Subject: kick-off, six-wheeled planetary rover prototype

Our robotics research group trains navigation software in simulation and needs a real vehicle to test it on. Please design a six-wheeled planetary rover prototype for our indoor sand yard. We build one, ourselves, and will keep changing it. Cost matters moderately: bought parts where they serve, no tooling, but no saving that costs us test days.

Needs:
- Drive at 0.5 m/s on level dry sand, climb 20° slopes, and cross single stones 100 mm high. A wheel may drop 20 mm onto a stone.
- Keep all wheels on the ground and the body steady enough for cameras. At least 200 mm clear under the body.
- Turn on the spot without dragging wheels sideways.
- Carry 5 kg of changing test equipment on top.
- Fit a 1.2 m square with the wheels straight. Mass 40 kg, so that two people can lift it.
- Run for an hour per charge from a 24 V supply.
- A stop button and a radio stop, following ISO 13850, with restart only after a deliberate reset. Without power it mustn't run away on the slope.
- Wheels and motors exchangeable with hand tools. Fine sand gets everywhere.

It must take equipment that we own:
- stereo camera, 175 x 43 x 30 mm, two M3 holes 72 mm apart; at least 900 mm up, aimed at the ground within a metre of the front wheels
- tracking camera, 108 x 25 x 13 mm, two M3 holes 50 mm apart, facing forward
- computer, 105 x 105 x 62 mm, 12 V, 30 W

The workshop has sheet metal work, welding, manual and CNC machining, saws, plastic printers and an electronics bench. Outside firms offer casting, moulding, gear cutting, extrusion, rubber work, circuit boards and coating.

---

**What the sand and stones ask for**

I size for 46 kg of rover plus 5 kg of payload, about 500 N, because I doubt that 40 kg is reachable with this much drive. That is 83 N a wheel on average. For the 20 mm drop onto a stone I take 450 N on one wheel, an estimate still to be tested.

On a 20° slope, gravity asks for 500 x sin 20° = 171 N. Rolling in sand, at a fifth of the load, adds 94 N. Over six wheels of 100 mm radius that is 4.4 N m each. Stones are harsher: a wheel that lifts itself over an edge at axle height needs its load times its radius.

**Six wheels on the ground without springs**

Independent springs are the first option. If a 100 mm lift may only double a wheel's 83 N, the rate is 0.83 N/mm. Each spring then sags 100 mm at rest, and the body sinks 10 mm under the payload. I choose a rocker-bogie, where levers share the load whatever the height.

Each rocker turns at y -112 and carries the front wheel 326 mm ahead and a bogie pivot 268 mm behind. The bogie carries the middle wheel 156 mm ahead of its pivot and the rear wheel 255 mm behind. A middle wheel on a 100 mm stone tilts the bogie 14° and the rocker 5.5° the other way. The 20° between them fits the bogie's ±30°.

The price is uneven load. With the mass over the middle axle, a side's 250 N splits into 66 N in front, 114 N in the middle and 70 N behind. The middle wheel therefore needs 114 N x 0.1 m = 11.4 N m at a 100 mm edge.

The body must follow the mean of both rockers. A bevel differential on their axis would block the inner ends of the hollow hubs, where I want the cables to enter. A bar across the top does the same job in the open. Each rocker's 115 mm lever pushes a rod 276 mm out on the bar, so ±20° of rocker gives ±8.2° of bar. The body's weight and a payload on the rear lid make about 33 N m round the rocker axis, or 144 N in each rod. The bar's core is 6.35 mm plate, at 25 MPa beside its eye.

**One motor, ten times**

I use one geared motor for driving and steering, so that one spare covers all ten. It gives 84 W at 3,500 rpm, which is 0.23 N m. Through 62:1, with losses, that would make 12 N m, only 5 % above the 11.4. A payload of 50 N on the rear lid, 215 mm behind the middle axle, uses up even that: the middle wheel then carries 120 N and needs 12.0 N m. I take 70:1, for 12 x 70/62 = 13.5 N m. The wheel turns at 50 rpm, or 0.52 m/s.

Steering takes less. Twice the average load, 0.7 friction and a 50 mm scrub arm give 5.8 N m. All four corners steer ±90°. Turning on the spot needs 49° in front and 47° behind, because the unsteered middle axles lie in line with the centre of the turn.

The gearbox shaft should carry torque only. In the wheel, a 65 x 85 mm thin bearing sits 5 mm from the tyre's middle plane, and a 6804 behind a lip seal guides the keyed hub. In the steering, two 6904 bearings 34.5 mm apart hold the spindle. A 60 N side force at the ground, 265 mm below the lower one, loads the upper with about 460 N and the lower with 520 N.

A sealed inductive switch finds each steering angle once after switching on, and the motor's encoder counts from there. No sensor gear runs in the sand.

**Where metal goes, and where plastic**

For one rover, curved forks, steering housings, knees and rims are printed in PETG. Milling them from block would mostly make chips, and moulding needs tools. Forks and middle legs are printed on their sides, so that the layers follow the curve. In wheels and suspension, the loaded screws clamp metal sleeves, or press on washers and metal parts, because PETG creeps. The bogie's printed pieces meet on 31.75 mm aluminium tubes, which carry the bending across the seams: 450 N x 0.144 m on a 2 mm wall gives 50 MPa.

The rockers are welded 6061 tube. A drop at the front wheel puts 450 N x 0.304 m = 137 N m on the weld. A 3 mm wall sees 77 MPa, against roughly 110 in metal softened by welding. A 2 mm wall would see 105, so 3 mm it is. The rear tube fares worse: 450 N on the middle wheel draws 275 N onto the rear one, and 725 N x 0.246 m = 178 N m makes 100 MPa at its weld, before any twist. A thicker wall or a gusset must be worked out there.

Tyres are printed in elastic resin with 18 grousers, since six tyres don't pay for a mould. Hubs, spindles and bearing seats are turned, except the seat in the rim, where the thin bearing is bonded into the print. Wheel hub and steering spindle are 7075, the other turned aluminium 6061.

**A body that opens**

A self-supporting sheet box would be lighter, but each change of equipment would mean new holes in a stressed skin. I use a frame of 20 x 20 slotted profile inside a welded 1.5 mm shell, 650 x 440 x 206 mm. The shell drops over the frame with 0.61 mm of play a side, which shims take up behind the pivot plates. These 6.35 mm plates pass the rocker loads to the upper and lower rails.

The electronics stand on the floor tray, wired on the bench and lifted in from below. The lid is split: a narrow part stays under the bar, and the large front and rear lids come off for fuses, plugs and battery. Two 80 mm fans and louvres move the air. Open louvres would let the sand in, so a 5 mm filter mat lies behind each group of them. Foam closes the 1 mm seam before the rear lid and the 1.5 mm gap round the pivot block.

The mast leans 20° forward and its head tilts 15° more. The stereo camera sits about 1.0 m up, and its axis meets the ground about 0.76 m ahead of the front tyres.

**Leads and stopping**

Each motor has a 6 mm power lead and a 2.5 mm signal lead. They run through the rocker hubs and tubes to a connector near each motor; those for the corner wheels loop loosely at the steering. They are drawn through with bare contacts, which then click into their housings.

Stop button, radio stop and a safety relay lie in series. The relay drops the contactor and the controllers' enables, and stays off until the reset button is pressed and let go. Relays then short the wheel motors, which brake as generators. Mechanical brakes would hold the rover still, but would add six units to a design that is already heavy. They are needed all the same, since a stop can come on the slope: spring-applied, on each wheel motor, for at least 2 x 171 N x 0.1 m / 6 / 70 = 0.081 N m, twice an even share, because the wheels won't all grip alike.

**Building and servicing**

The order is frame, shell with its filter mats, pivot plates and rocker housings, then the pivot block. The bare rockers slide in and are held by snap rings, and then take their front corners, bogies and wheels. Mast, middle lid, the foam round the block, bar and rods follow, and the harness is drawn through before the floor closes the body. The large lids go on last.

A wheel comes off with six screws and slides from its bearing seat by hand. A wheel drive comes off its fork with four more. A steering drive comes out downward with its bearing carrier, after the fork and six small screws.

**Check against the brief**

- Speed: 0.52 m/s without slip; whether wheel slip in dry sand leaves 0.5 is to be tested.
- Slope: torque met, 4.4 of 13.5 N m; grip in loose sand to be tested.
- Stones: missed so far; to be tested. The travel suffices, and the middle wheel has 18 % of torque in hand, or 12 % with the payload on the rear lid. But inboard of each tyre the motor's cap hangs 64 mm above the floor, where a stone can catch it, so sloping skids before and behind it must be worked out and tested.
- Drop: to be tested. I estimate that the rim breaks at 560 N in its weakest place, and that the middle leg sees up to 23 MPa of 35. The rear tube's weld must be strengthened first.
- Clearance: met, about 252 mm under the screw heads.
- Wheels on the ground: met over a 100 mm stone. The body takes the mean angle of the rockers; whether that is steady enough for the cameras is to be tested.
- Turning on the spot: met, with 49° and 47° of the ±90°.
- Payload: met by calculation on the front and rear lids; equipment must be strapped or bolted on, clear of the bar. The rear lid has a stiffening fold, which even alone would see 50 N x 368 mm / 4 / 33 mm³ = 139 MPa of some 190, and the front lid sags 1.5 mm onto a cross member.
- Size: met, about 1,040 x 1,050 mm with the wheels straight.
- Mass: missed, at an estimated 46 kg. The ten geared motors alone are 11.5 kg. The steering needs lighter motors and so a second spare; at half their 4.6 kg, 44 kg and the brakes remain. Question to the buyer: may three people lift it?
- Running time: 360 Wh against some 170 W, half for electronics and half for level driving, suggests two hours; to be tested. Holding six brakes open, at a guessed 5 W each, would leave 1.8.
- Cameras and computer: met for the cameras, on M3 holes 72 and 50 mm apart. The computer has its room and 60 W at 12 V, but its two M4 holes, 80 mm apart, are assumed and must be measured.
- Stop and reset: the circuit is arranged as asked; to be tested against ISO 13850. The yellow ground behind the red button isn't in the model yet, the circuit's performance level, at least c, must be worked out, and the software must await a new command after a reset.
- Running away: missed. The shorted motors should let it creep down 20° at about 0.03 m/s, to be tested. It has no holding brake yet and must be parked on the level. To be worked out are the brake's room, since the wheel cap leaves 4 mm behind the encoder, its leads, its heat beside the printed eye, and its supply: six would add some 1.25 A to the 3.5 A on the 5 A logic fuse.
- Exchange with hand tools: met for wheels and complete drives. To change a bare motor, the retaining compound on its hub or spindle must be broken, which is to be tested.
- Sand: to be tested. The wheel drives have seals, the louvres filter mats, and the gaps between the lids and round the pivot block are covered or filled with foam. The lids' outer edges lie bare on the shell's flanges, where fine sand may still creep in. Several ways into the body are still open: the rocker hubs' outer ends, 32 mm wide, which need plugs once the harness is drawn through; the bogie axles' ends (22 mm) and front sockets' windows (20 mm), which lead in through the tubes, and the camera leads' grommets (15 mm), which need plugs or foam round the leads; and a hole of about 3 x 4 mm at each end of the rear lid's fold, which needs a piece of foam. The fans' flow through the mats is to be tested too.
- Cost: not costed.

The other weak spot is heat. Printed parts round the motors can't shed the losses of 13.5 N m for long, so the controllers reduce current from 50 °C in the winding and cut it at 65 °C. Long hard climbs will need pauses; whether a 20° slope does must be worked out.

**To do next**

The model that follows has no brakes, skids, stronger rear tubes, lighter steering motors, yellow ground for the stop button, or plugs and foam for the open ways in yet.

1. Work out and draw brakes, skids and stronger rear tubes; they hold up the release.
2. Ask the buyer about lifting, then choose the steering motors; this holds it up too.
3. Plug the rocker hubs and close the other ways in for sand, then test the fans' flow through the filter mats; this holds it up as well.
4. Complete the stop button and work out its circuit's level, also before release.

design.py (build123d, millimetres) builds the pieces and their assembly, and ends with product, the parts list, where each made piece names the folder of its shop programs. Its other words: bodies: what moves as one, the first standing still; joins: how the copies of a body hold; joints: a tree, each at 0 in the pose drawn; stops: copies that meet at the end of a range; loops: pins that close a linkage; couples: gears, screws, belts and cables; rolls: how it runs on the floor; cables: drawn only; order: each copy with the way it comes from, and how far; show: about six seconds of the product at work; along: threaded on before the wire is fixed; carries: the load of its use; yearly: how many are made in a year; spec: the ratings, loads, sizes and flows of such a product; drives: what moves each axis. Part 1 of 4:

FILE: design.py
"""Six-wheeled rocker-bogie research rover. It faces -y, its left side is +x, and the middle axle lies at y = 0."""

import math
from functools import cache

from build123d import *


# ---------------------------------------------------------------- axes
AXLE_Z = 100
FRONT_Y, REAR_Y = -438, 411
CORNER_X, MIDDLE_X = 385, 447
ROCKER_Y, ROCKER_Z = -112, 362
BOGIE_Y, BOGIE_Z = 156, 313
BAR_Y = 70
ROD_X = 276
ROCKER_SWING, BOGIE_SWING, STEER_SWING = 20, 30, 90
BAR_SWING = 8.2  # what the rockers' stops leave the differential bar
STOP_SPARE = 0.2  # degrees by which a stop lies past its range
SIDES = {"left": 1, "right": -1}

# ---------------------------------------------------------------- geared motor: z = 0 is the gearbox's face, the shaft points to +z
MOTOR_D, GEARBOX_L, MOTOR_L = 56, 54, 54
ENCODER_D, ENCODER_L = 30, 6
RATIO, TORQUE, MOTOR_RPM = 70, 13.5, 3500
PILOT_D, PILOT_L, FACE_PCD = 32, 2, 46
SHAFT_D, SHAFT_L, COLLAR_Z = 12, 25, 3
KEY_B, KEY_L, KEY_Z, KEY_SEAT, KEY_TOP = 4, 16, 14, 3.5, 7.8  # DIN 6885 A 4 x 4 x 16

# ---------------------------------------------------------------- bearings and seal as bore, outside, width
B6001, B6804, B6806, B6808, B6813, B6904 = (12, 28, 8), (20, 32, 7), (30, 42, 7), (40, 52, 7), (65, 85, 10), (20, 37, 9)
SEAL = (22, 35, 7)
SEAL_DEPTH = 7.5
BREAK = 0.5  # lead-in chamfer
TIGHT, SEAT_TIGHT = 0.02, 0.01  # by which pin holes and turned bearing seats are undersize
PRINT_PLAY = 0.3  # by which printed holes are oversize
JOURNAL_PLAY, REAMED_PLAY = 0.04, 0.03  # by which journals that slide into their bearings are undersize, and reamed holes for a slip fit oversize
PRINT_TIGHT = 0.06  # by which printed holes for pressed sleeves are undersize
PRINT_EDGE = 1.5  # chamfer on the flanks of forks, legs and knees
WASHERS = {4: (9, 4.3, 0.8), 5: (10, 5.3, 1), 6: (12, 6.4, 1.6)}  # ISO 7089: outside, bore, thickness
LARGE_WASHER = (15, 5.3, 1)  # ISO 7093 M5
CLEAR = {3: 3.4, 4: 4.5, 5: 5.5, 6: 6.6}  # clearance holes
TAP_DRILL = {3: 2.5, 4: 3.3, 5: 4.2}
PITCH = {3: 0.5, 4: 0.7, 5: 0.8, 6: 1}
INSERT_D, INSERT_L = 4, 6
CLINCH_HOLE = {3: 4.2, 4: 5.4}

# ---------------------------------------------------------------- wheel: z = 0 is the middle of the tyre, +z points outward
TYRE_R, TYRE_W, CROWN_DROP = AXLE_Z, 125, 8
GROUSERS, GROUSER_H, GROUSER_TOP, GROUSER_FOOT, GROUSER_SWEEP = 18, 4.5, 4.5, 11, 36
CARCASS, LIP_W = 2.8, 3
RIM_R = TYRE_R - GROUSER_H - CARCASS - 0.1
RIM_WALL, RIM_FROM, RIM_TO = 5, -40, 42
RIM_FLANGE_T, RIM_FLANGE_H = 3, 8  # it stiffens the band's inner edge against stones
RIM_FACE, RIM_WEB = 68, 5
RIM_SLEEVE, RIM_SLEEVE_HEAD = (8, CLEAR[5], RIM_WEB), (11, 1)  # the wheel's screws clamp these on the hub, and not the plastic
DRIVE_PIN_D, DRIVE_PIN_L, DRIVE_PIN_REACH = 5, 12, 3.5  # keys the rim to the hub
SPOKES, SPOKE_W, STAR_R, DISC_R = 9, 15, 52, 35
RIM_PADS, RIM_PAD_H, RIM_PAD_TO = 2 * SPOKES, 1.5, 36  # flat pads thicken band and barrel in line with the spokes and midway between them
HUB_PCD, HUB_SCREWS = 46, 6
WHEEL_FACE = 32  # the gearbox's face in the wheel

# wheel hub, steering spindle, motor sleeve and bearing carrier, from the gearbox's face
HUB_D, HUB_PILOT_D, HUB_PILOT_L, END_BORE = 56, 22, 2, 16.5
HUB_FROM, END_PLAY, END_SPACER = COLLAR_Z + 0.5, 0.3, (10, 5.3, 25)  # hub and spindle stand clear of the shaft's collar and end washer: their own bearings locate them
HUB_SEAT, SPINDLE_SEAT = SHAFT_L - END_PLAY, SHAFT_L + END_SPACER[2] - END_PLAY
NOSE_D, NOSE_FROM, NOSE_L, CARRIER_L = 44, 9, 21, 46
HUB_FLANGE = (NOSE_L + 1, RIM_FACE - RIM_WEB - WHEEL_FACE)
SPINDLE_FLANGE, SPINDLE_SHOULDER_D = (CARRIER_L + 1, CARRIER_L + 8), 24
PILOT_DEPTH, RIB_D, SINK_D, SINK_DEPTH = 2.5, 29, 9, 13
SLEEVE_D, SLEEVE_BORE, SLEEVE_SHOULDER_D, SLEEVE_FOOT_L = 61, 56.6, 69, 14
SLEEVE_SEAT = (-WHEEL_FACE - 1, B6813[2] - WHEEL_FACE + 1)  # the thin bearing floats here under the middle of the tyre; its inner ring stands still, so it slides on and off with the wheel
CARRIER_D, CARRIER_FLANGE, CARRIER_PCD, CARRIER_SCREWS, CARRIER_BORE = 57, 3, 65.5, 6, 33
CARRIER_SEATS = (PILOT_DEPTH + B6904[2], CARRIER_L - B6904[2])  # the shoulders of the two steering bearings, one at each end
CARRIER_WAIST_D, CARRIER_WAIST = 37, (16, 34)  # the gearbox's screws go in here from the side
PILOT_RING = (B6904[1] - JOURNAL_PLAY, PILOT_D, PILOT_DEPTH - 0.2)
STOP_PIN_D, STOP_PIN_L, STOP_PIN_REACH, STOP_SLOT_W, STOP_SLOT_DEPTH, STOP_SLOT_ARC = 5, 20, 4, 6, 4.5, 92

# ---------------------------------------------------------------- fork, in the wheel's coordinates: x runs up the leg
FORK_W, FORK_TOP, FORK_T = 72, 152, 24
FORK_REACH, FORK_OUTER_R, FORK_THROAT, FORK_INNER_R = 120, 58, 79, 24
EYE_FROM, EYE_TO, CAP_L, CAP_FLANGE, EYE_PCD = 50, 74, 14, 5, 64.5
EYE_DOWEL_D, EYE_DOWEL_L, EYE_DOWEL_DEPTH = 4, 20, 8  # two in the sleeve's foot centre it on the eye and take the motor's torque
CAP_POCKET_D, CAP_FLOOR, CAP_SLOT_W, CAP_WAY_W, CAP_WAY_H = 54, 2, 7.6, 16, 10
CABLE_SEAL_X, CABLE_SEAL_T, CABLE_SEAL_SQUEEZE = 28.5, 3, 0.4  # it fills the cap's cable way, and is squeezed by so much a side
MOTOR_CABLES = {"motor": (6, -1.5, -2.5), "feedback": (2.5, 3, 4.25)}  # diameter, and offset in the bundle and in the seal
GROOVE_W, GROOVE_DEPTH, GROOVE_END = 11, 7, 50
LOOP_D, LOOP_W, LOOP_T, LOOP_AT = 15, 2.5, 1, {"corner": -38, "middle": -56}  # the tie that holds the cables in the groove, and its angle on the shoulder
SPARE_LOOP_AT = -94  # a corner fork has a second channel for a tie
CONNECTOR, CONNECTOR_PAST = (30, 14, 10), 32  # the harness's half of the motor's connector lies so many degrees past the tie
CONNECTOR_SUNK, CONNECTOR_FLAT = 2.5, (60, 24)  # on a flat that runs out at both ends, so that the motor's half is free to grip and pull
SLEEVE_END = -EYE_FROM - WHEEL_FACE

# ---------------------------------------------------------------- steering housing, from its foot
STEER_FACE = AXLE_Z + FORK_TOP + SPINDLE_FLANGE[1]
FOOT_Z = STEER_FACE - CARRIER_L + CARRIER_FLANGE
HOUSING_D, HOUSING_BORE, HOUSING_H, COVER_H, COVER_FLANGE, COVER_PCD = 74, 57.3, 87, 74, 6, 66.5
COVER_LIP_D, COVER_LIP_H = 60, 2
POD_R, POD_D, POD_FROM, POD_TO = 49, 22, 20, 49
SENSOR_D, SENSOR_L, SENSOR_THREAD, SENSOR_GAP = 12, 66, (5, 62), 5  # the home switch, M12 x 1, and its face's height over the fork
HOME_INSERT = (5, 8)  # for the steel screw on the fork that the switch finds
COVER_TIE_HOLES = (40, 55)

# ---------------------------------------------------------------- rocker and bogie
TUBE_D, TUBE_BORE = 31.75, 31.9
ROCKER_WALL, CORE_WALL = 3, 2
TUBE_X, TUBE_END_Z = 320, 290  # the tubes leave the hub at TUBE_X; the front one aims at the steering axis
FRONT_AIM = Vector(CORNER_X - TUBE_X, FRONT_Y - ROCKER_Y, TUBE_END_Z - ROCKER_Z)
FRONT_SPLAY = math.degrees(math.asin(FRONT_AIM.X / FRONT_AIM.length))
REAR_TUBE_L = math.hypot(BOGIE_Y - ROCKER_Y, BOGIE_Z - ROCKER_Z)
SOCKET_FLOOR, SOCKET_END, SOCKET_H, SOCKET_NOSE = 60, 150, 70, 42
FRONT_TUBE_L = FRONT_AIM.length - SOCKET_FLOOR
SOCKET_PIN = 79  # from the steering axis; it keeps the socket from turning on the front tube
BEAM_W, BEAM_T, BEAM_EDGE, SLIT = 68, 46, 3, 1.5
BOLT_ROW, NUT_SINK_D, NUT_SINK = 21.5, 12.5, 8.5
SOCKET_BOLTS = [70 + 18 * k for k in range(4)]  # from the steering axis
ARM_BOLTS = [74 + 20 * k for k in range(7)]  # from the steering axis
LEG_BOLTS = [140 + 18 * k for k in range(6)]  # from the middle axle
ARM_SEAM, ARM_CORE = 144, (52, 224)
LEG_LEAN, LEG_SEAM, LEG_CORE = 30, 185, (135, 236)
DOWEL_D, DOWEL_L, DOWELS = 5, 24, [(-28, 13), (28, 13)]  # across each seam of the bogie
ARM_TIE = 104  # from the steering axis
ARM_SCREWS, LEG_SCREWS, CORE_SCREW_L = (84, 184), (167, 203), 45  # from underneath, through each core on both sides of its seam
SOCKET_CONNECTOR, ARM_CONNECTOR = 112, (127, 11)  # on the inner faces: from the steering axis, and above the slit
KNEE_R, KNEE_TOP = 33, 41

PIVOT_D, PIVOT_BORE, PIVOT_END, PIVOT_INNER = 44.45, 31.75, 342, 179  # the rocker's hub, by |x|
PIVOT_COLLAR_D = 47.625  # between the levers, which it stands square and apart
CABLE_PORT, PORT_DIP = 22, 11
DOME_D, DOME_H, DOME_EDGE, DOME_PCD, BARREL_D, BARREL_END, BARREL_SEAT = 90, 19, 10, 77, 60, 181, 200
PIN_D, PIN_L, ROCKER_PIN_X, NOTCH_DEPTH = 6, 60, 185.5, 9
BOSS_D, BOSS_BORE, BOSS_FROM, BOSS_TO, BOSS_STEP_D, BOSS_END, BOSS_PORT = 38.1, 22.225, 300, 339, 33.5, 436, 20  # the bogie's axle, by |x|
BUSH_D, BUSH_COLLAR_D, BUSH_FROM, BUSH_TO, BUSH_SEATS = 48, 52, 341, 426, (360, 414)
BOGIE_PIN_D, BOGIE_PIN_L, BOGIE_PIN_X = 5, 50, 346
CLIPS = {12: (1, 11.5, 1.1), 30: (1.5, 29, 1.6), 40: (1.5, 38.5, 1.6)}  # DIN 471 circlip and two SW snap rings: thickness, groove, groove's width

# ---------------------------------------------------------------- body
BODY_X, BODY_FRONT, BODY_REAR, BELLY_Z, TOP_Z = 220, -318, 332, 255, 461
BODY_Y, BODY_L = (BODY_FRONT + BODY_REAR) / 2, BODY_REAR - BODY_FRONT
SHEET, BEND_R, FLANGE = 1.52, 1.6, 36
FOLD_Z = TOP_Z - SHEET - BEND_R
LID_T, LID_INSET, LID_SCREW_X, LID_SCREW_Y = 1.21, 18, 192, (-274, 60, 104, 136, 288)
SEAM_Y, STRIP_X, STRIP_L, STRIP_W, STRIP_LAP, STRIP_PITCH = 34, 110, 160, 26, 8, 60  # two strips on the middle lid; the front lid tucks under them
REAR_SEAM_Y, LID_FLANGE = 116, (360, 10)  # behind the bar, so that the rear lid lifts off; its front edge is folded down
LOUVRE_L, LOUVRE_W, LOUVRE_H, LOUVRE_X, LOUVRE_Z, LOUVRE_PITCH = 94, 24, 7, 78, 317, 28
PROFILE, SLOT_W, SLOT_LIP, SLOT_DEPTH, PROFILE_CORE = 20, 5.2, 1.8, 6.3, 4.2  # 20 x 20 profile with slot 5
SHELL_GAP, FRAME_SHIM_H = 0.61, 28  # the welded shell drops over the frame with this play a side, and shims take it up behind the pivot plates
RAIL_X = BODY_X - SHEET - SHELL_GAP - PROFILE / 2
LOW_RAIL_Z, HIGH_RAIL_Z = BELLY_Z + SHEET + PROFILE / 2, TOP_Z - SHEET - PROFILE / 2
RAIL_FROM, RAIL_TO = BODY_FRONT + 4, BODY_REAR - 4
END_MEMBERS, BEARERS = (RAIL_FROM + PROFILE / 2, BODY_REAR - SHEET - PROFILE / 2), (BAR_Y - 60, BAR_Y + 20)
POSTS = (END_MEMBERS[0] + 22, END_MEMBERS[1] - 22)
MEMBER_L, POST_L = 2 * RAIL_X - PROFILE, HIGH_RAIL_Z - LOW_RAIL_Z - PROFILE
FLOOR_SCREWS = [(s * RAIL_X, y) for s in (1, -1) for y in (-250, -60, 100, 260)] + [(0, y) for y in (*END_MEMBERS, ROCKER_Y)]
PLATE_T, PLATE_W, PLATE_H = 6.35, 96, 202
PLATE_SCREWS = [(y, z) for y in (-39, -14, 14, 39) for z in (LOW_RAIL_Z, HIGH_RAIL_Z)]
FLANGE_SCREWS = [ROCKER_Y + y for y, z in PLATE_SCREWS if z == HIGH_RAIL_Z]  # down through each side panel's flange, over the pivot plate
PLATE_X = BODY_X + PLATE_T
DOME_FACE = PLATE_X + DOME_H
VENT_Y, VENT_Z, VENT_L, VENT_W, VENT_H, VENT_WALL, VENT_SCREWS = 55, 364, 172, 164, 22, 2, (136, 128)
FAN, FAN_T, FAN_PITCH, FAN_BORE = 80, 25, 71.5, 76.4
FILTER = (100, 111, 5)  # one size of mat for the louvres of both end panels and of the vent covers
SEAM_SEAL, BLOCK_SEAL = (367, 6, 8), (7, 4)  # foam under the seam before the rear lid, and round the pivot block as width and height
PANEL_Y = 204
DISPLAYS = {"Battery display": (421, 60, 30), "Current display": (390, 40, 22)}  # height, bezel's length and width
SWITCH_Z, JACK_Z, BEZEL = (361, 335, 310), 288, 2.5
STOP_AT, RESET_AT, GROMMET_Z = (-165, 400), (-110, 415), 350  # on the rear panel
RESET_D, RESET_THREAD = 16, 15  # M16 x 1
PLUG_WAY = 20  # passes a USB plug
ANTENNAS, SMA_D, SMA_HOLE = {"Computer": (165, 400), "Radio stop": (-165, 320)}, 6.35, 6.5  # SMA bulkheads, 1/4-36, on the rear panel
EYE_X, EYE_Z, EYE_SIZE, EYE_STAND, EYE_SCREWS = 10, 418, (108, 25, 13), 6, 50  # the tracking camera
TIE_X, TIE_W, TIE_LOW, TIE_BACK = 25, 3.6, 400, 12

# ---------------------------------------------------------------- differential
BLOCK_Z, BLOCK_W, BLOCK_H, BLOCK_FRONT, BLOCK_REAR = TOP_Z - SHEET, 46, 46, -72, 30
THROAT_Z, THROAT_H, THROAT_Y, BLOCK_SCREW_X = 16, 21.2, -32, 12
BAR_BOSS_D, BAR_BOSS_L, BAR_COLLAR_D, SHIM = 34, 19, 38, 1
BAR_PIN_HEAD = (18, 4)
BAR_Z = BLOCK_Z + THROAT_Z + SHIM + BAR_BOSS_L / 2
CORE_T, CORE_ROOT, CORE_TIP, CORE_EYE = 6.35, 21, 10, 24
SHELL_FROM, SHELL_TO, SHELL_H, SHELL_WALL = 27, 258, 9, 2.5
SHELL_BOLTS = [(70, 11), (70, -11), (140, 8), (140, -8), (200, 0), (245, 0)]
BALL_W, WASHER_T, ROD_END_L, ROD_D, ROD_THREAD, ROD_ENGAGED = 9, WASHERS[6][2], 30, 7.938, 17, 10
ROD_Z = BAR_Z - CORE_T / 2 - WASHER_T - BALL_W / 2
ROD_L = BAR_Y - ROCKER_Y - 2 * (ROD_END_L - ROD_ENGAGED)
LEVER_L, LEVER_T, LEVER_ROOT, LEVER_TIP = ROD_Z - ROCKER_Z, 3.04, 33, 10
LEVER_GAP = BALL_W + 2 * WASHER_T

# ---------------------------------------------------------------- mast: places along it count from the height of the body's top
MAST_BACK, MAST_LEAN, MAST_FROM, MAST_TO, MAST_WALL = 23, 20, -60, 548, 1.6
FOOT_W, FOOT_TOP, FOOT_PLATE, FOOT_BOLTS = 42, 14, (78, 68, 9), (-8, -42)
FOOT_X, FOOT_LOW = 31, 402  # two posts of the frame stand behind the foot's screws
FOOT_SCREWS = [(x, z) for x in (-FOOT_X, FOOT_X) for z in (HIGH_RAIL_Z, FOOT_LOW)]
HEAD_D, HEAD_SOCKET, HEAD_RISE, HEAD_TILT, HEAD_PLATE, HEAD_BOLT = 44, 40, 26, 15, (96, 36), -22
STEREO, STEREO_SCREWS, BASELINE = (175, 43, 30), 72, 120

# ---------------------------------------------------------------- electronics
TRAY_Z = BELLY_Z + SHEET
RACK_X, RACK_Y, RACK_L, RACK_H, RACK_FOOT, RACK_T, RACK_R = 160, 105, 330, 168, 22, 1.9, 2
RACK_FEET, RACK_FOOT_HOLE = (-140, 0, 140), 14
DRIVE_PITCH, DRIVE_Z, DRIVE_SIZE, DRIVE_SCREWS = 64, 122, (56, 72, 20), 56
DRIVE_ROW = [DRIVE_PITCH * k for k in range(-2, 3)]
BOARD_SIZE, BOARD_Z, BOARD_STAND = (310, 56, 1.6), 40, 8
BOARD_HOLES = [(x, y) for x in (-150, -32, 32, 150) for y in (-23, 23)]
BOARD_OUT_Y, BOARD_INLET = 20, (-32, -6)
BATTERY, BATTERY_Y, CRADLE_FLOOR, CRADLE_H, CRADLE_WALL, STRAP_X, STRAP_W = (200, 110, 70), -212, 9, 28, 3, 55, 20
CRADLE_SCREWS = [(x, y) for x in (-85, 85) for y in (-40, 40)]
# units on the tray: place, size, and the distance between their two screws along y
UNITS = {
    "Computer": ((0, 225), (105, 105, 62), 80),
    "Converter 12 V": ((-42, 100), (58, 74, 30), 56),
    "Converter 5 V": ((42, 100), (44, 64, 22), 48),
    "Contactor": ((0, 0), (44, 52, 58), 36),
    "Main fuse": ((0, -68), (26, 56, 24), 40),
    "Brake clamp": ((75, -45), (46, 84, 32), 64),
    "Radio stop": ((-75, -45), (42, 66, 24), 48),
    "Minus bar": ((37, -50), (20, 96, 14), 76),
    "Logic terminals": ((-38, -50), (22, 90, 18), 70),
    "Charge fuse": ((-130, -190), (24, 50, 20), 34),
    "Brake relays left": ((100, 95), (36, 110, 24), 90),
    "Brake relays right": ((-100, 95), (36, 110, 24), 90),
    "Stop relay": ((-85, 220), (45, 80, 40), 60),
}
STUDS = {"Minus bar": (1, 6), "Logic terminals": (2, 10)}  # rows, and terminals in a row
PLUG_H = 8
TRIM_L, TRIM_H, TRIM_WALL, TRIM_GRIP = 310, 8, 1.5, 0.4

BASE = (Align.CENTER, Align.CENTER, Align.MIN)
HUNG = (Align.CENTER, Align.CENTER, Align.MAX)


# ================================================================ shapes that several pieces share
def polar(r, angle):
    return r * math.cos(math.radians(angle)), r * math.sin(math.radians(angle))


def circle_of(pcd, count, start=0):
    return [polar(pcd / 2, start + 360 * k / count) for k in range(count)]


def outline(points, plane=Plane.XY, radius=0):
    with BuildSketch(plane) as sketch:
        with BuildLine():
            Polyline(*points, close=True)
        make_face()
        if radius:
            fillet(sketch.vertices(), radius)
    return sketch.sketch


def half_section(outside, inside):
    """The section of a turned piece; both contours are (diameter, z) and run toward +z."""
    return outline([(d / 2, z) for d, z in [*outside, *inside[::-1]]], Plane.XZ)


def steps(*lands, lead=-1):
    """A turned contour from (diameter, z from, z to); every standing corner is broken. lead: -1 outside, 1 in a bore."""
    points = []
    for k, (d, z0, z1) in enumerate(lands):
        proud_before = k == 0 or (lands[k - 1][0] - d) * lead > 2 * BREAK
        proud_after = k == len(lands) - 1 or (lands[k + 1][0] - d) * lead > 2 * BREAK
        points += [(d + 2 * BREAK * lead, z0), (d, z0 + BREAK)] if proud_before else [(d, z0)]
        points += [(d, z1 - BREAK), (d + 2 * BREAK * lead, z1)] if proud_after else [(d, z1)]
    return points


@cache
def tapped_hole(d, depth):
    """A blind tapped hole from z = 0 down, with the drill's run-out and point."""
    r, drilled = TAP_DRILL[d] / 2, depth + 3 * PITCH[d]
    with BuildPart() as hole:
        revolve(outline([(0, 0), (d / 2, 0), (d / 2, -depth), (r, -depth), (r, -drilled), (0, -drilled - 0.6 * r)], Plane.XZ), Axis.Z)
    return hole.part


@cache
def pin_hole(d, depth):
    """A blind hole from z = 0 down, reamed for a pressed pin, with the drill's run-out and point."""
    r, drilled = (d - TIGHT) / 2, depth + 1
    with BuildPart() as hole:
        revolve(outline([(0, 0), (r, 0), (r, -depth), (r - 0.09, -depth), (r - 0.09, -drilled), (0, -drilled - 0.6 * r)], Plane.XZ), Axis.Z)
    return hole.part


def clip_groove(d):
    """The groove of a circlip or snap ring, from z = 0 up."""
    _, floor, width = CLIPS[d]
    with BuildPart() as groove:
        Cylinder(d / 2 + 1, width, align=BASE)
        Cylinder(floor / 2, width, align=BASE, mode=Mode.SUBTRACT)
    return groove.part


def slit_clamp(floor, mouth, bolts, width, cross_screw=None):
    """What a printed socket loses to clamp a tube along +x: bore, slit in z = 0, bolt holes, and from the -z face the nuts' counterbores and a cross screw's blind hole."""
    rows = [(x, y) for x in bolts for y in (-BOLT_ROW, BOLT_ROW)]
    with BuildPart() as cut:
        with Locations(Location(((floor + mouth) / 2, 0, 0), (0, 90, 0))):
            Cylinder(TUBE_BORE / 2, abs(mouth - floor))
        with Locations(((floor + mouth) / 2, 0, 0)):
            Box(abs(mouth - floor), width, SLIT)
        with Locations(*rows):
            Cylinder(CLEAR[4] / 2, BEAM_T + 2)
            with Locations((0, 0, NUT_SINK - BEAM_T / 2)):
                Cylinder(NUT_SINK_D / 2, BEAM_T, align=HUNG)
        if cross_screw:
            with Locations((cross_screw, 0, -BEAM_T / 2 - WASHERS[5][2])):
                Cylinder((5 + PRINT_PLAY) / 2, CORE_SCREW_L + 0.6, align=BASE)
    return cut.part


def dowel_holes(seam):
    """For the two dowels that clock a seam across x."""
    with BuildPart() as both:
        with BuildSketch(Plane.YZ.offset(seam)):
            with Locations(*DOWELS):
                Circle((DOWEL_D + PRINT_PLAY) / 2)
        extrude(amount=DOWEL_L / 2 + PRINT_PLAY, both=True)
    return both.part


def stop_notch(swing, pin, reach):
    """The room that a cross pin along x sweeps, as corners."""
    a = swing + STOP_SPARE
    along, across = Vector(*polar(reach, a)), Vector(*polar(pin / 2, a + 90))
    far, waist = along + across, pin / 2 / math.cos(math.radians(a))
    return [(far.X, -far.Y), (far.X, far.Y), (0, waist), (-far.X, far.Y), (-far.X, -far.Y), (0, -waist)]


# ================================================================ wheel
def crown(r, z0=-TYRE_W / 2, z1=TYRE_W / 2):
    """All within radius r of the wheel: straight on the outer half, falling away toward the inner edge."""
    with BuildSketch(Plane.XZ) as sketch:
        with BuildLine():
            Polyline((r, 0), (r, TYRE_W / 2), (0, TYRE_W / 2), (0, -TYRE_W / 2), (r - CROWN_DROP, -TYRE_W / 2))
            TangentArc((r, 0), (r - CROWN_DROP, -TYRE_W / 2), tangent=(0, -1))
        make_face()
        with Locations((0, z0)):
            Rectangle(2 * r, z1 - z0, align=(Align.MIN, Align.MIN), mode=Mode.INTERSECT)
    return sketch.sketch


@cache
def make_tyre_left():
    flare, edge = (GROUSER_FOOT - GROUSER_TOP) / GROUSER_H / 2, TYRE_W / 2 + 1
    with BuildPart() as grouser:
        for z in (-edge, -edge / 2, 0, edge / 2, edge):
            tip = TYRE_R - CROWN_DROP * (min(z, 0) / edge) ** 2
            foot, over = (tip - GROUSER_H - 2, GROUSER_FOOT / 2 + 2 * flare), (tip + 1.5, GROUSER_TOP / 2 - 1.5 * flare)
            with BuildSketch(Plane.XY.offset(z).rotated((0, 0, math.degrees(GROUSER_SWEEP * (0.5 - abs(z) / edge) / TYRE_R)))):
                Polygon((foot[0], -foot[1]), (over[0], -over[1]), over, foot, align=None)
        loft(ruled=True)
    with BuildPart() as tyre:
        revolve(crown(TYRE_R - GROUSER_H), Axis.Z)
        with PolarLocations(0, GROUSERS):
            add(grouser.part)
        with Locations((0, 0, TYRE_W / 2)):
            Cylinder(TYRE_R + 6, 2 * LIP_W)
        revolve(crown(TYRE_R), Axis.Z, mode=Mode.INTERSECT)
        revolve(crown(TYRE_R - GROUSER_H - CARCASS), Axis.Z, mode=Mode.SUBTRACT)
    return tyre.part


def make_tyre_right():
    with BuildPart() as tyre:
        add(mirror(make_tyre_left(), Plane.XZ, mode=Mode.PRIVATE))
    return tyre.part


def band_radius(z):
    """Of the inside of the rim's band, under the tyre's crown."""
    return RIM_R - RIM_WALL - CROWN_DROP * (2 * min(z, 0) / TYRE_W) ** 2


def between_pads(*sections):
    """The room inside a ring of flat pads; each section is their distance from the axis, and its z."""
    with BuildPart() as room:
        for r, z in sections:
            with BuildSketch(Plane.XY.offset(z)):
                RegularPolygon(r, RIM_PADS, major_radius=False, rotation=180 / RIM_PADS)
        loft(ruled=True)
    return room.part


def make_rim():
    seat, web, edge = (B6813[1] + PRINT_PLAY) / 2, RIM_FACE - RIM_WEB, band_radius(RIM_FROM)
    flange = [(edge + 2, RIM_FROM), (edge + 2, RIM_FROM + RIM_FLANGE_T + RIM_FLANGE_H + 2), (edge - RIM_FLANGE_H, RIM_FROM + RIM_FLANGE_T), (edge - RIM_FLANGE_H, RIM_FROM)]
    with BuildPart() as spoke:
        with BuildSketch(Plane.XZ):
            with BuildLine():
                Polyline((DISC_R - 2, RIM_TO + 2), (DISC_R - 2, RIM_FACE), (STAR_R, RIM_FACE))
                RadiusArc((STAR_R, RIM_FACE), (RIM_R - 1, RIM_TO - 2), 150)
                Line((RIM_R - 1, RIM_TO - 2), (RIM_R - 1, RIM_TO - 20))
                RadiusArc((RIM_R - 1, RIM_TO - 20), (DISC_R - 2, RIM_TO + 2), -48)
            make_face()
        extrude(amount=SPOKE_W / 2, both=True)
    with BuildPart() as hollow:
        add(between_pads(*[(band_radius(z) - RIM_PAD_H, z) for z in (RIM_FROM, RIM_FROM / 2, 0, RIM_PAD_TO)], (RIM_R - 1, RIM_TO)))
        revolve(crown(RIM_R - RIM_WALL), Axis.Z, mode=Mode.INTERSECT)
    with BuildPart() as rim:
        revolve(crown(RIM_R, RIM_FROM, RIM_TO), Axis.Z)
        add(hollow.part, mode=Mode.SUBTRACT)
        revolve(outline(flange, Plane.XZ), Axis.Z)
        revolve(outline([(0, -1), (seat + 3, -1), (seat + 3, 12), (DISC_R, 32), (DISC_R, RIM_FACE), (0, RIM_FACE)], Plane.XZ), Axis.Z)  # barrel
        with PolarLocations(0, SPOKES):
            add(spoke.part)
        revolve(outline([(0, -1), (seat + 0.3, -1), (seat, 0), (seat, B6813[2]), (0, B6813[2])], Plane.XZ), Axis.Z, mode=Mode.SUBTRACT)
        add(between_pads((seat - 3, B6813[2]), (seat - 3, 15), (DISC_R - 3.5, 30), (DISC_R - 3.5, web)), mode=Mode.SUBTRACT)
        with Locations((0, 0, web)):
            Cylinder(HUB_PILOT_D / 2 + 0.1, HUB_PILOT_L + 0.4, align=BASE, mode=Mode.SUBTRACT)
            Cylinder(CLEAR[5] / 2, RIM_WEB, align=BASE, mode=Mode.SUBTRACT)
            with Locations(*circle_of(HUB_PCD, HUB_SCREWS, 30)):
                Cylinder((RIM_SLEEVE[0] - PRINT_TIGHT) / 2, RIM_WEB, align=BASE, mode=Mode.SUBTRACT)
            with Locations((HUB_PCD / 2, 0)):
                Cylinder((DRIVE_PIN_D + PRINT_PLAY) / 2, DRIVE_PIN_REACH + PRINT_PLAY, align=BASE, mode=Mode.SUBTRACT)
    return rim.part


def output_contours(journal_d, shoulder, flange, seat):
    """Hub and spindle: the journal, the shoulder as (diameter, z), the flange and its pilot; the keyed bore, and the seat for the end washer."""
    end = flange[1] + HUB_PILOT_L
    outside = steps((journal_d, HUB_FROM, shoulder[1]), (*shoulder, flange[0]), (HUB_D, *flange), (HUB_PILOT_D, flange[1], end))
    return outside, steps((SHAFT_D + REAMED_PLAY, HUB_FROM, seat), (END_BORE, seat, end), lead=1)


def output_cuts(flange, seat, pin):
    """The keyway, and the flange's holes for six screws and a pressed pin."""
    with BuildPart() as cuts:
        with Locations((0, 0, HUB_FROM)):
            Box(KEY_TOP, KEY_B, seat - HUB_FROM, align=(Align.MIN, Align.CENTER, Align.MIN))
        with Locations(*[(x, y, flange[0]) for x, y in circle_of(HUB_PCD, HUB_SCREWS, 30)]):
            Cylinder(5 / 2, flange[1] - flange[0], align=BASE)  # M5
        with Locations((HUB_PCD / 2, 0, flange[0])):
            Cylinder((pin - TIGHT) / 2, flange[1] - flange[0], align=BASE)
    return cuts.part


HUB_CONTOURS = output_contours(B6804[0] - JOURNAL_PLAY, (SEAL[0], NOSE_L - SEAL_DEPTH), HUB_FLANGE, HUB_SEAT)
SPINDLE_CONTOURS = output_contours(B6904[0] - JOURNAL_PLAY, (SPINDLE_SHOULDER_D, CARRIER_L), SPINDLE_FLANGE, SPINDLE_SEAT)


def make_wheel_hub():
    with BuildPart() as hub:
        revolve(half_section(*HUB_CONTOURS), Axis.Z)
        add(output_cuts(HUB_FLANGE, HUB_SEAT, DRIVE_PIN_D), mode=Mode.SUBTRACT)
    return hub.part


SEAL_SEAT = NOSE_L - SEAL_DEPTH
NOSE_SEAT = SEAL_SEAT - B6804[2]
SLEEVE_WAIST = (SLEEVE_END + SLEEVE_FOOT_L, SLEEVE_SEAT[0] - 3)
# the bore: room for the geared motor, its pilot, a rib, the seat for the 6804 bearing, the seal's seat
SLEEVE_CONTOURS = (
    steps((FORK_W, SLEEVE_END, SLEEVE_WAIST[0]), (SLEEVE_SHOULDER_D, SLEEVE_WAIST[0], SLEEVE_SEAT[0]), (B6813[0] - JOURNAL_PLAY, *SLEEVE_SEAT), (SLEEVE_D, SLEEVE_SEAT[1], NOSE_FROM), (NOSE_D, NOSE_FROM, NOSE_L)),
    steps((SLEEVE_BORE, SLEEVE_END, 0), (PILOT_D, 0, PILOT_DEPTH), (RIB_D, PILOT_DEPTH, NOSE_SEAT), (B6804[1] - SEAT_TIGHT, NOSE_SEAT, SEAL_SEAT), (SEAL[1], SEAL_SEAT, NOSE_L), lead=1),
)
EYE_THREAD = 8


def make_motor_sleeve():
    with BuildPart() as sleeve:
        revolve(half_section(*SLEEVE_CONTOURS), Axis.Z)
        revolve(outline([(SLEEVE_D / 2, SLEEVE_WAIST[0]), (FORK_W, SLEEVE_WAIST[0]), (FORK_W, SLEEVE_WAIST[1]), (SLEEVE_D / 2, SLEEVE_WAIST[1])], Plane.XZ), Axis.Z, mode=Mode.SUBTRACT)
        with Locations(*[(x, y, NOSE_L) for x, y in circle_of(FACE_PCD, 4, 45)]):
            CounterBoreHole(CLEAR[5] / 2, SINK_D / 2, SINK_DEPTH, NOSE_L)
        with Locations(*[Location((x, y, SLEEVE_END), (180, 0, 0)) for x, y in circle_of(EYE_PCD, 4, 45)]):
            add(tapped_hole(4, EYE_THREAD), mode=Mode.SUBTRACT)
        with Locations(*[Location((x, y, SLEEVE_END), (180, 0, 0)) for x, y in circle_of(EYE_PCD, 2)]):
            add(pin_hole(EYE_DOWEL_D, EYE_DOWEL_DEPTH), mode=Mode.SUBTRACT)
    return sleeve.part


def open_slots(slots, plane=Plane.XY):
    """Slots that run out through the rim of a round piece, each as the radius of its half circle's centre, its angle and its width."""
    with BuildSketch(plane) as sketch:
        for r, angle, width in slots:
            with Locations(Location((*polar(r + 10, angle), 0), angle)):
                SlotCenterToCenter(20, width)
    return sketch.sketch


CAP_DEPTH = CAP_L - CAP_FLOOR
CAP_CONTOURS = (
    [*steps((FORK_W, 0, CAP_L))[:2], (FORK_W, CAP_L - 1.2), (FORK_W - 2.4, CAP_L)],
    [*steps((SLEEVE_BORE, 0, 2.6), (CAP_POCKET_D, 2.6, CAP_DEPTH), lead=1)[:-2], (CAP_POCKET_D, CAP_DEPTH)],
)
CAP_CABLE_WAY = [(CAP_POCKET_D / 2 - CAP_WAY_W / 2 - 1, 0, CAP_WAY_W)]
CAP_SLOTS = [(EYE_PCD / 2, 45 + 90 * k, CAP_SLOT_W) for k in range(4)]


def make_wheel_cap():
    """z = 0 lies on the fork's eye. The cap is metal, so that it spreads its four screws over the whole of the printed eye."""
    with BuildPart() as cap:
        revolve(half_section([*CAP_CONTOURS[0], (0, CAP_L)], [*CAP_CONTOURS[1], (0, CAP_DEPTH)]), Axis.Z)
        extrude(open_slots(CAP_CABLE_WAY), CAP_WAY_H, mode=Mode.SUBTRACT)
        extrude(open_slots(CAP_SLOTS, Plane.XY.offset(CAP_FLANGE)), CAP_L, mode=Mode.SUBTRACT)
        with PolarLocations(EYE_PCD / 2, 4, 45):
            Cylinder(CLEAR[4] / 2, CAP_FLANGE, align=BASE, mode=Mode.SUBTRACT)
    return cap.part


def make_cable_seal():
    """Keeps sand from the motor's back. It is threaded on the motor's two leads before their contacts go into the connector."""
    with BuildPart() as seal:
        with BuildSketch():
            Rectangle(CAP_WAY_W + 2 * CABLE_SEAL_SQUEEZE, CAP_WAY_H + 2 * CABLE_SEAL_SQUEEZE)
            for d, _, x in MOTOR_CABLES.values():
                add(holes([(x, 0)], d), mode=Mode.SUBTRACT)
        extrude(amount=CABLE_SEAL_T)
    return seal.part


# ================================================================ forks
FORK_BEND = (FORK_TOP - FORK_OUTER_R, FORK_OUTER_R - FORK_REACH)  # the centre of the fork's shoulder, as x and z


def fork_side(start):
    """The fork's curve round the tyre, from start over its middle down past the axle."""
    under, throat, foot = FORK_TOP - FORK_T, FORK_TOP - FORK_T - FORK_INNER_R, (24, -EYE_TO - 12)
    with BuildSketch(Plane.XZ) as sketch:
        with BuildLine():
            Polyline((under, FORK_INNER_R - FORK_THROAT), (under, start), (FORK_TOP, start), (FORK_TOP, FORK_BEND[1]))
            TangentArc((FORK_TOP, FORK_BEND[1]), (FORK_BEND[0], -FORK_REACH), tangent=(0, -1))
            TangentArc((FORK_BEND[0], -FORK_REACH), foot, tangent=(-1, 0))
            Polyline(foot, (-FORK_W / 2, foot[1]), (-FORK_W / 2, -EYE_FROM), (30, -EYE_FROM))
            TangentArc((throat, -FORK_THROAT), (30, -EYE_FROM), tangent=(-1, 0))
            TangentArc((under, FORK_INNER_R - FORK_THROAT), (throat, -FORK_THROAT), tangent=(0, -1))
        make_face()
    return sketch.sketch


def loop_place(angle):
    """The middle of a fork's cable tie: +z runs along the groove, +x points out of it."""
    (x, z), (u, w) = polar(FORK_OUTER_R - LOOP_D / 2 + 1, angle), polar(1, angle)
    return Plane((FORK_BEND[0] + x, 0, FORK_BEND[1] + z), x_dir=(u, 0, w), z_dir=(w, 0, -u)).location * Pos(0, 0, -LOOP_W / 2)


def connector_seat(kind):
    """The seat of a fork's connector, under the middle of the harness's half: +x runs down the groove, +z points out of it."""
    angle = LOOP_AT[kind] - CONNECTOR_PAST
    (x, z), (u, w) = polar(FORK_OUTER_R - CONNECTOR_SUNK, angle), polar(1, angle)
    return Plane((FORK_BEND[0] + x, 0, FORK_BEND[1] + z), x_dir=(w, 0, -u), z_dir=(u, 0, w)).location


def connector_place(kind):
    return connector_seat(kind) * Pos(CONNECTOR[0] / 4, 0, 0)


def tie_channel(angle):
    return loop_place(angle) * Pos(0, 0, -0.5) * tube(LOOP_D + 2 * LOOP_T + 2, LOOP_D - 0.2, LOOP_W + 1)


def eye_cuts(kind, start):
    """The eye that takes the motor, its dowels and its cap, the cable groove down the back from z = start, the channel for the tie and the connector's seat."""
    top, back, dive = (FORK_TOP - GROOVE_DEPTH, FORK_BEND[1]), (FORK_BEND[0], GROOVE_DEPTH - FORK_REACH), (GROOVE_END, -EYE_TO - 1)
    with BuildSketch(Plane.XZ) as groove:
        with BuildLine():
            TangentArc(top, back, tangent=(0, -1))
            TangentArc(back, dive, tangent=(-1, 0))
            Polyline(dive, (0, dive[1]), (0, -2 * FORK_REACH), (2 * FORK_TOP, -2 * FORK_REACH), (2 * FORK_TOP, 0), (top[0], 0), top)
        make_face()
        with Locations((FORK_BEND[0], start)):
            Rectangle(2 * FORK_TOP, FORK_REACH, align=(Align.MIN, Align.MIN), mode=Mode.SUBTRACT)
    with BuildPart() as cuts:
        extrude(groove.sketch, GROOVE_W / 2, both=True)
        with Locations(connector_seat(kind)):
            Box(CONNECTOR[0] / 2, CONNECTOR[1], 2 * GROOVE_DEPTH, align=HUNG, mode=Mode.SUBTRACT)  # a land across the groove for the pad
            Box(*CONNECTOR_FLAT, CONNECTOR[2], align=BASE)
        add(tie_channel(LOOP_AT[kind]))
        with Locations((0, 0, -EYE_TO)):
            Cylinder(FORK_W / 2 + 0.4, 3 * CAP_L, align=HUNG)
            Cylinder(SLEEVE_BORE / 2, EYE_TO, align=BASE)
            with PolarLocations(EYE_PCD / 2, 4, 45):
                Cylinder(CLEAR[4] / 2, EYE_TO, align=BASE)
        with Locations((0, 0, -EYE_FROM)):
            Cylinder(FORK_W / 2 + 0.4, 10, align=BASE)
            with PolarLocations(EYE_PCD / 2, 2):
                Cylinder((EYE_DOWEL_D + PRINT_PLAY) / 2, EYE_DOWEL_L - EYE_DOWEL_DEPTH + 0.5, align=HUNG)
    return cuts.part


def round_end(plane, length):
    """A strip of the fork's width along +x of the plane, with a round end about its origin."""
    with BuildSketch(plane) as sketch:
        with BuildLine():
            Polyline((0, FORK_W / 2), (length, FORK_W / 2), (length, -FORK_W / 2), (0, -FORK_W / 2))
            ThreePointArc((0, FORK_W / 2), (-FORK_W / 2, 0), (0, -FORK_W / 2))
        make_face()
    return sketch.sketch


FORK_SLEEVE = (10, 5.3, 10)  # the spindle's screws clamp these under their washers, and not the plastic
FORK_SEAT = FORK_SLEEVE[2]
FORK_HEAD = Plane((FORK_TOP, 0, 0), x_dir=(0, 1, 0), z_dir=(1, 0, 0)).location
HOME_PLACE = FORK_HEAD * Pos(0, -POD_R, 0)  # it comes under the home switch just short of one end of the steering's range
STOP_PIN_Z = CARRIER_L - STOP_PIN_REACH


def make_corner_fork():
    with BuildPart() as fork:
        extrude(fork_side(FORK_W), FORK_W, both=True)
        extrude(round_end(Plane.XY, 2 * FORK_TOP), 2 * FORK_REACH, both=True, mode=Mode.INTERSECT)
        extrude(round_end(Plane((0, 0, 0), x_dir=(0, 0, -1), z_dir=(1, 0, 0)), 2 * FORK_REACH), 2 * FORK_TOP, both=True, mode=Mode.INTERSECT)
        flanks = [e for e in fork.edges().filter_by(Plane.XZ) if e.bounding_box().min.X > 25 and e.center().Z < -1]
        nose = [e for e in fork.edges().filter_by(GeomType.CIRCLE) if e.center().Z > 0]
        chamfer(flanks + nose, PRINT_EDGE)
        add(eye_cuts("corner", -POD_R - 9), mode=Mode.SUBTRACT)
        add(tie_channel(SPARE_LOOP_AT), mode=Mode.SUBTRACT)
        with Locations(FORK_HEAD):
            Cylinder(HUB_PILOT_D / 2 + 0.15, HUB_PILOT_L + 0.5, align=HUNG, mode=Mode.SUBTRACT)
            with Locations(*circle_of(HUB_PCD, HUB_SCREWS, 30)):
                Cylinder((FORK_SLEEVE[0] - PRINT_TIGHT) / 2, FORK_T, align=HUNG, mode=Mode.SUBTRACT)
                with Locations((0, 0, -FORK_SEAT)):
                    Cylinder(LARGE_WASHER[0] / 2 + 0.5, FORK_T, align=HUNG, mode=Mode.SUBTRACT)
            with Locations(*circle_of(HUB_PCD, 2)):  # the spindle's stop pin clocks the fork, on a left corner or a right one
                Cylinder((STOP_PIN_D + PRINT_PLAY) / 2, STOP_PIN_Z + STOP_PIN_L - SPINDLE_FLANGE[1] + 0.5, align=HUNG, mode=Mode.SUBTRACT)
        with Locations(HOME_PLACE):
            Cylinder((HOME_INSERT[0] + 1) / 2, HOME_INSERT[1] + 2, align=HUNG, mode=Mode.SUBTRACT)
    return fork.part


LEG_BEAM = Location((0, 0, CORNER_X - MIDDLE_X), (-90, 0, 0))  # in the left leg: the beam's axis, +z toward its front face


@cache
def make_middle_leg_left():
    with BuildPart() as leg:
        extrude(fork_side(CORNER_X - MIDDLE_X + BEAM_W / 2), BEAM_T / 2, both=True)
        with Locations(LEG_BEAM * Pos(FORK_TOP - FORK_T, 0, 0) * Pos(10, 0, 0)):
            Box(LEG_SEAM - FORK_TOP + FORK_T - 10, BEAM_W, BEAM_T, align=(Align.MIN, Align.CENTER, Align.CENTER))
        fillet([e for e in leg.edges().filter_by(Axis.Y) if abs(e.center().Z - CORNER_X + MIDDLE_X + BEAM_W / 2) < 0.01 and e.center().X < LEG_SEAM - 1], 20)
        chamfer([e for e in leg.edges().filter_by(Plane.XZ) if 25 < e.center().X < LEG_SEAM - 1], PRINT_EDGE)
        extrude(round_end(Plane.XY, 2 * LEG_SEAM), 2 * FORK_REACH, both=True, mode=Mode.INTERSECT)
        with Locations((0, 0, -EYE_TO)):
            Cylinder(FORK_W / 2 + 0.2, EYE_TO - EYE_FROM, align=BASE)
        add(eye_cuts("middle", CORNER_X - MIDDLE_X - BEAM_W / 2 - 0.5), mode=Mode.SUBTRACT)
        with Locations(LEG_BEAM):
            add(slit_clamp(LEG_CORE[0], LEG_SEAM, LEG_BOLTS[:3], 2 * BEAM_W, LEG_SCREWS[0]), mode=Mode.SUBTRACT)
            add(dowel_holes(LEG_SEAM), mode=Mode.SUBTRACT)
    return leg.part


def make_middle_leg_right():
    with BuildPart() as leg:
        add(mirror(make_middle_leg_left(), Plane.XZ, mode=Mode.PRIVATE))
    return leg.part


# ================================================================ steering
CARRIER_CONTOURS = (
    steps((CARRIER_D, 0, CARRIER_L - CARRIER_FLANGE), (HOUSING_D, CARRIER_L - CARRIER_FLANGE, CARRIER_L)),
    steps((B6904[1] - SEAT_TIGHT, 0, CARRIER_SEATS[0]), (CARRIER_BORE, *CARRIER_SEATS), (B6904[1] - SEAT_TIGHT, CARRIER_SEATS[1], CARRIER_L), lead=1),
)
CARRIER_SLOTS = [(FACE_PCD / 2, 45 + 90 * k, CLEAR[5]) for k in range(4)]
COUNTERSINK_D = 6.72  # ISO 10642 M3


def make_bearing_carrier():
    with BuildPart() as carrier:
        revolve(half_section(*CARRIER_CONTOURS), Axis.Z)
        with Locations((0, 0, CARRIER_WAIST[0])):
            add(tube(HOUSING_D, CARRIER_WAIST_D, CARRIER_WAIST[1] - CARRIER_WAIST[0]), mode=Mode.SUBTRACT)
        extrude(open_slots(CARRIER_SLOTS), CARRIER_WAIST[0], mode=Mode.SUBTRACT)
        with Locations((0, 0, CARRIER_L)):
            with PolarLocations(FACE_PCD / 2, 4, 45):  # the key reaches the screws through these
                Cylinder(CLEAR[5] / 2, CARRIER_L - CARRIER_WAIST[1], align=HUNG, mode=Mode.SUBTRACT)
            with PolarLocations(CARRIER_PCD / 2, CARRIER_SCREWS, 30):
                CounterSinkHole(CLEAR[3] / 2, COUNTERSINK_D / 2, CARRIER_FLANGE, 90)
        with BuildSketch(Plane.XY.offset(CARRIER_L)):  # the stop pin runs in this slot
            SlotArc(CenterArc((0, 0), HUB_PCD / 2, -STOP_SLOT_ARC, 2 * STOP_SLOT_ARC, mode=Mode.PRIVATE), STOP_SLOT_W)
        extrude(amount=-STOP_SLOT_DEPTH, mode=Mode.SUBTRACT)
    return carrier.part


def tube(d, bore, length):
    with BuildPart() as part:
        with BuildSketch():
            Circle(d / 2)
            Circle(bore / 2, mode=Mode.SUBTRACT)
        extrude(amount=length)
    return part.part


def make_pilot_ring():
    """Centres the gearbox's pilot in the mouth of the upper bearing's seat."""
    return tube(*PILOT_RING)


def make_steering_spindle():
    with BuildPart() as spindle:
        revolve(half_section(*SPINDLE_CONTOURS), Axis.Z)
        add(output_cuts(SPINDLE_FLANGE, SPINDLE_SEAT, STOP_PIN_D), mode=Mode.SUBTRACT)
    return spindle.part


def steering_barrel():
    """The upright housing, with the pod for its home switch toward -y."""
    with BuildPart() as barrel:
        Cylinder(HOUSING_D / 2, HOUSING_H, align=BASE)
        Cylinder(COVER_LIP_D / 2, HOUSING_H + COVER_LIP_H, align=BASE)
        with BuildSketch(Plane.XY.offset(POD_FROM)):
            with Locations((0, 10 - POD_R)):
                SlotCenterToCenter(20, POD_D, rotation=90)
        extrude(amount=POD_TO - POD_FROM)
    return barrel.part


def steering_room():
    with BuildPart() as room:
        revolve(half_section([(HOUSING_BORE + 1.6, 0), (HOUSING_BORE, 0.8), (HOUSING_BORE, 2 * HOUSING_H)], [(0, 0), (0, 2 * HOUSING_H)]), Axis.Z)
        with PolarLocations(CARRIER_PCD / 2, CARRIER_SCREWS):
            Cylinder(INSERT_D / 2, INSERT_L + 3, align=BASE)
        with Locations(*[(x, y, HOUSING_H) for x, y in circle_of(COVER_PCD, 4)]):
            Cylinder(INSERT_D / 2, INSERT_L + 2, align=HUNG)
        with Locations((0, -POD_R, POD_FROM)):
            Cylinder((SENSOR_D + PRINT_PLAY) / 2, POD_TO - POD_FROM, align=BASE)
    return room.part


def front_tube_axes(side):
    """The way down the front tube, and the way outward across it."""
    along, outward = Vector(side * FRONT_AIM.X, FRONT_AIM.Y, FRONT_AIM.Z).normalized(), Vector(side, 0, 0)
    return along, (outward - along * along.dot(outward)).normalized()

def socket_place(side):
    """In a front housing: +x runs up the tube, +z points outward across the slit."""
    along, outward = front_tube_axes(side)
    return Plane((0, 0, TUBE_END_Z - FOOT_Z), x_dir=-along, z_dir=outward).location


WINDOW_X, WINDOW = 50, 20


@cache
def make_front_housing_left():
    high, nose = SOCKET_H / 2, SOCKET_NOSE / 2
    with BuildPart() as socket:
        with BuildSketch() as side:
            Polygon((0, -high + 12), (44, -high), (SOCKET_END - 20, -high), (SOCKET_END, -nose), (SOCKET_END, nose), (SOCKET_END - 20, high), (0, high), align=None)
            fillet(side.vertices().group_by(Axis.X)[-2], 30)
        extrude(amount=BEAM_T / 2, both=True)
        fillet([e for e in socket.edges().filter_by(Plane.XY) if e.center().X > 1], 6)
        add(slit_clamp(SOCKET_FLOOR, SOCKET_END + 1, SOCKET_BOLTS, 2 * SOCKET_H), mode=Mode.SUBTRACT)
        with Locations((WINDOW_X + 0.5, 0, WINDOW / 2)):  # the cables leave the tube here, toward the body
            Box(2 * (SOCKET_FLOOR - WINDOW_X), WINDOW, BEAM_T, align=HUNG, mode=Mode.SUBTRACT)
        with Locations(Location((SOCKET_PIN, 0, 0), (90, 0, 0))):
            Cylinder((PIN_D + PRINT_PLAY) / 2, 2 * SOCKET_H, mode=Mode.SUBTRACT)
    with BuildPart() as housing:
        add(steering_barrel())
        add(socket_place(1) * socket.part)
        add(steering_room(), mode=Mode.SUBTRACT)
    return housing.part


def make_front_housing_right():
    with BuildPart() as housing:
        add(mirror(make_front_housing_left(), Plane.YZ, mode=Mode.PRIVATE))
    return housing.part


ARM_PLACE = Location((0, 0, BOGIE_Z - FOOT_Z), (0, 0, 90))  # in the rear housing: +x runs along the arm


def make_rear_housing():
    with BuildPart() as arm:
        with BuildSketch(Plane.YZ):
            RectangleRounded(BEAM_W, BEAM_T, BEAM_EDGE)
        extrude(amount=ARM_SEAM)
    with BuildPart() as housing:
        add(steering_barrel())
        with Locations(ARM_PLACE):
            add(arm.part)
            add(slit_clamp(ARM_CORE[0], ARM_SEAM, ARM_BOLTS[:4], 2 * BEAM_W, ARM_SCREWS[0]), mode=Mode.SUBTRACT)
            add(dowel_holes(ARM_SEAM), mode=Mode.SUBTRACT)
        add(steering_room(), mode=Mode.SUBTRACT)
    return housing.part


COVER_WINDOW = (14, 36, 71)  # width, from, to


def make_steering_cover():
    with BuildPart() as cover:
        Cylinder(HOUSING_D / 2, COVER_H, align=BASE)
        chamfer(cover.edges().sort_by(Axis.Z)[-1], 1.5)
        Cylinder(HOUSING_BORE / 2, COVER_WINDOW[2], align=BASE, mode=Mode.SUBTRACT)
        Cylinder(COVER_LIP_D / 2 + 0.2, COVER_LIP_H + 0.3, align=BASE, mode=Mode.SUBTRACT)
        with PolarLocations(COVER_PCD / 2, 4):
            Cylinder(CLEAR[3] / 2, COVER_FLANGE, align=BASE, mode=Mode.SUBTRACT)
        with BuildSketch(Plane.XY.offset(COVER_FLANGE)):
            with PolarLocations(COVER_PCD / 2 + 5, 4):
                SlotCenterToCenter(10, 6.4)
        extrude(amount=COVER_H, mode=Mode.SUBTRACT)
        with Locations(Location((0, 0, COVER_WINDOW[1]), (0, 0, 45))):
            Box(HOUSING_D, COVER_WINDOW[0], COVER_WINDOW[2] - COVER_WINDOW[1], align=(Align.MIN, Align.CENTER, Align.MIN), mode=Mode.SUBTRACT)
        with Locations(*[Plane((0, 0, z), z_dir=(*polar(1, -45), 0)) for z in COVER_TIE_HOLES]):
            Cylinder(3 / 2, HOUSING_D, align=BASE, mode=Mode.SUBTRACT)
    return cover.part


# ================================================================ bogie
# in the knee: +x points to the rear, +y up, and the origin lies on the pivot
KNEE_ARM = Plane((REAR_Y - BOGIE_Y, 0, 0), x_dir=(-1, 0, 0), z_dir=(0, 1, 0)).location
KNEE_LEG = Plane((-BOGIE_Y, AXLE_Z - BOGIE_Z, 0), x_dir=(*polar(1, 90 - LEG_LEAN), 0), z_dir=(*polar(1, 180 - LEG_LEAN), 0)).location


def make_bogie_knee():
    def leg(t, face):
        p = (KNEE_LEG * Pos(t, 0, face * BEAM_T / 2)).position
        return p.X, p.Y

    def leg_at(y, face):
        return leg((y - leg(0, face)[1]) / math.cos(math.radians(LEG_LEAN)), face)

    seam, half = REAR_Y - BOGIE_Y - ARM_SEAM, BEAM_T / 2
    with BuildPart() as knee:
        with BuildSketch() as side:
            with BuildLine():
                Polyline((seam, -half), (seam, half), (42, half), (8, KNEE_TOP), leg_at(KNEE_TOP, 1), leg(LEG_SEAM, 1), leg(LEG_SEAM, -1), leg_at(-half, -1), close=True)
            make_face()
            fillet([v for v in side.vertices() if v.Y > half - 1 and v.X < seam - 1], 36)
            fillet([side.vertices().sort_by(axis)[0] for axis in (Axis.X, Axis.Y)], 2)
            Circle(KNEE_R)
        extrude(amount=BEAM_W / 2, both=True)
        chamfer([e for e in knee.edges().filter_by(Plane.XY) if e.center().X < seam - 1], PRINT_EDGE)
        Cylinder(BUSH_D / 2 + 0.1, BEAM_W, mode=Mode.SUBTRACT)
        with Locations(KNEE_ARM):
            add(slit_clamp(ARM_CORE[1], ARM_SEAM, ARM_BOLTS[4:], 2 * BEAM_W, ARM_SCREWS[1]), mode=Mode.SUBTRACT)
            add(dowel_holes(ARM_SEAM), mode=Mode.SUBTRACT)
        with Locations(KNEE_LEG):
            add(slit_clamp(LEG_CORE[1], LEG_SEAM, LEG_BOLTS[3:], 2 * BEAM_W, LEG_SCREWS[1]), mode=Mode.SUBTRACT)
            add(dowel_holes(LEG_SEAM), mode=Mode.SUBTRACT)
    return knee.part


ARM_CORE_L, LEG_CORE_L = ARM_CORE[1] - ARM_CORE[0] - 1, LEG_CORE[1] - LEG_CORE[0] - 1
ARM_CORE_HOLES, LEG_CORE_HOLES = [x - ARM_CORE[0] - 0.5 for x in ARM_SCREWS], [x - LEG_CORE[0] - 0.5 for x in LEG_SCREWS]


def core_tube(length, screws):
    with BuildPart() as core:
        add(tube(TUBE_D, TUBE_D - 2 * CORE_WALL, length))
        with Locations(*[Location((0, 0, z), (0, 90, 0)) for z in screws]):
            Cylinder(5 / 2, 2 * TUBE_D, mode=Mode.SUBTRACT)  # M5, through both walls
    return core.part


def make_arm_core():
    return core_tube(ARM_CORE_L, ARM_CORE_HOLES)


def make_leg_core():
    return core_tube(LEG_CORE_L, LEG_CORE_HOLES)


BUSH_CONTOURS = (
    steps((BUSH_D, BUSH_FROM, CORNER_X + BEAM_W / 2), (BUSH_COLLAR_D, CORNER_X + BEAM_W / 2, BUSH_TO)),
    steps((B6806[1] - SEAT_TIGHT, BUSH_FROM, BUSH_SEATS[0]), (B6806[1] - 3, *BUSH_SEATS), (B6806[1] - SEAT_TIGHT, BUSH_SEATS[1], BUSH_TO), lead=1),
)
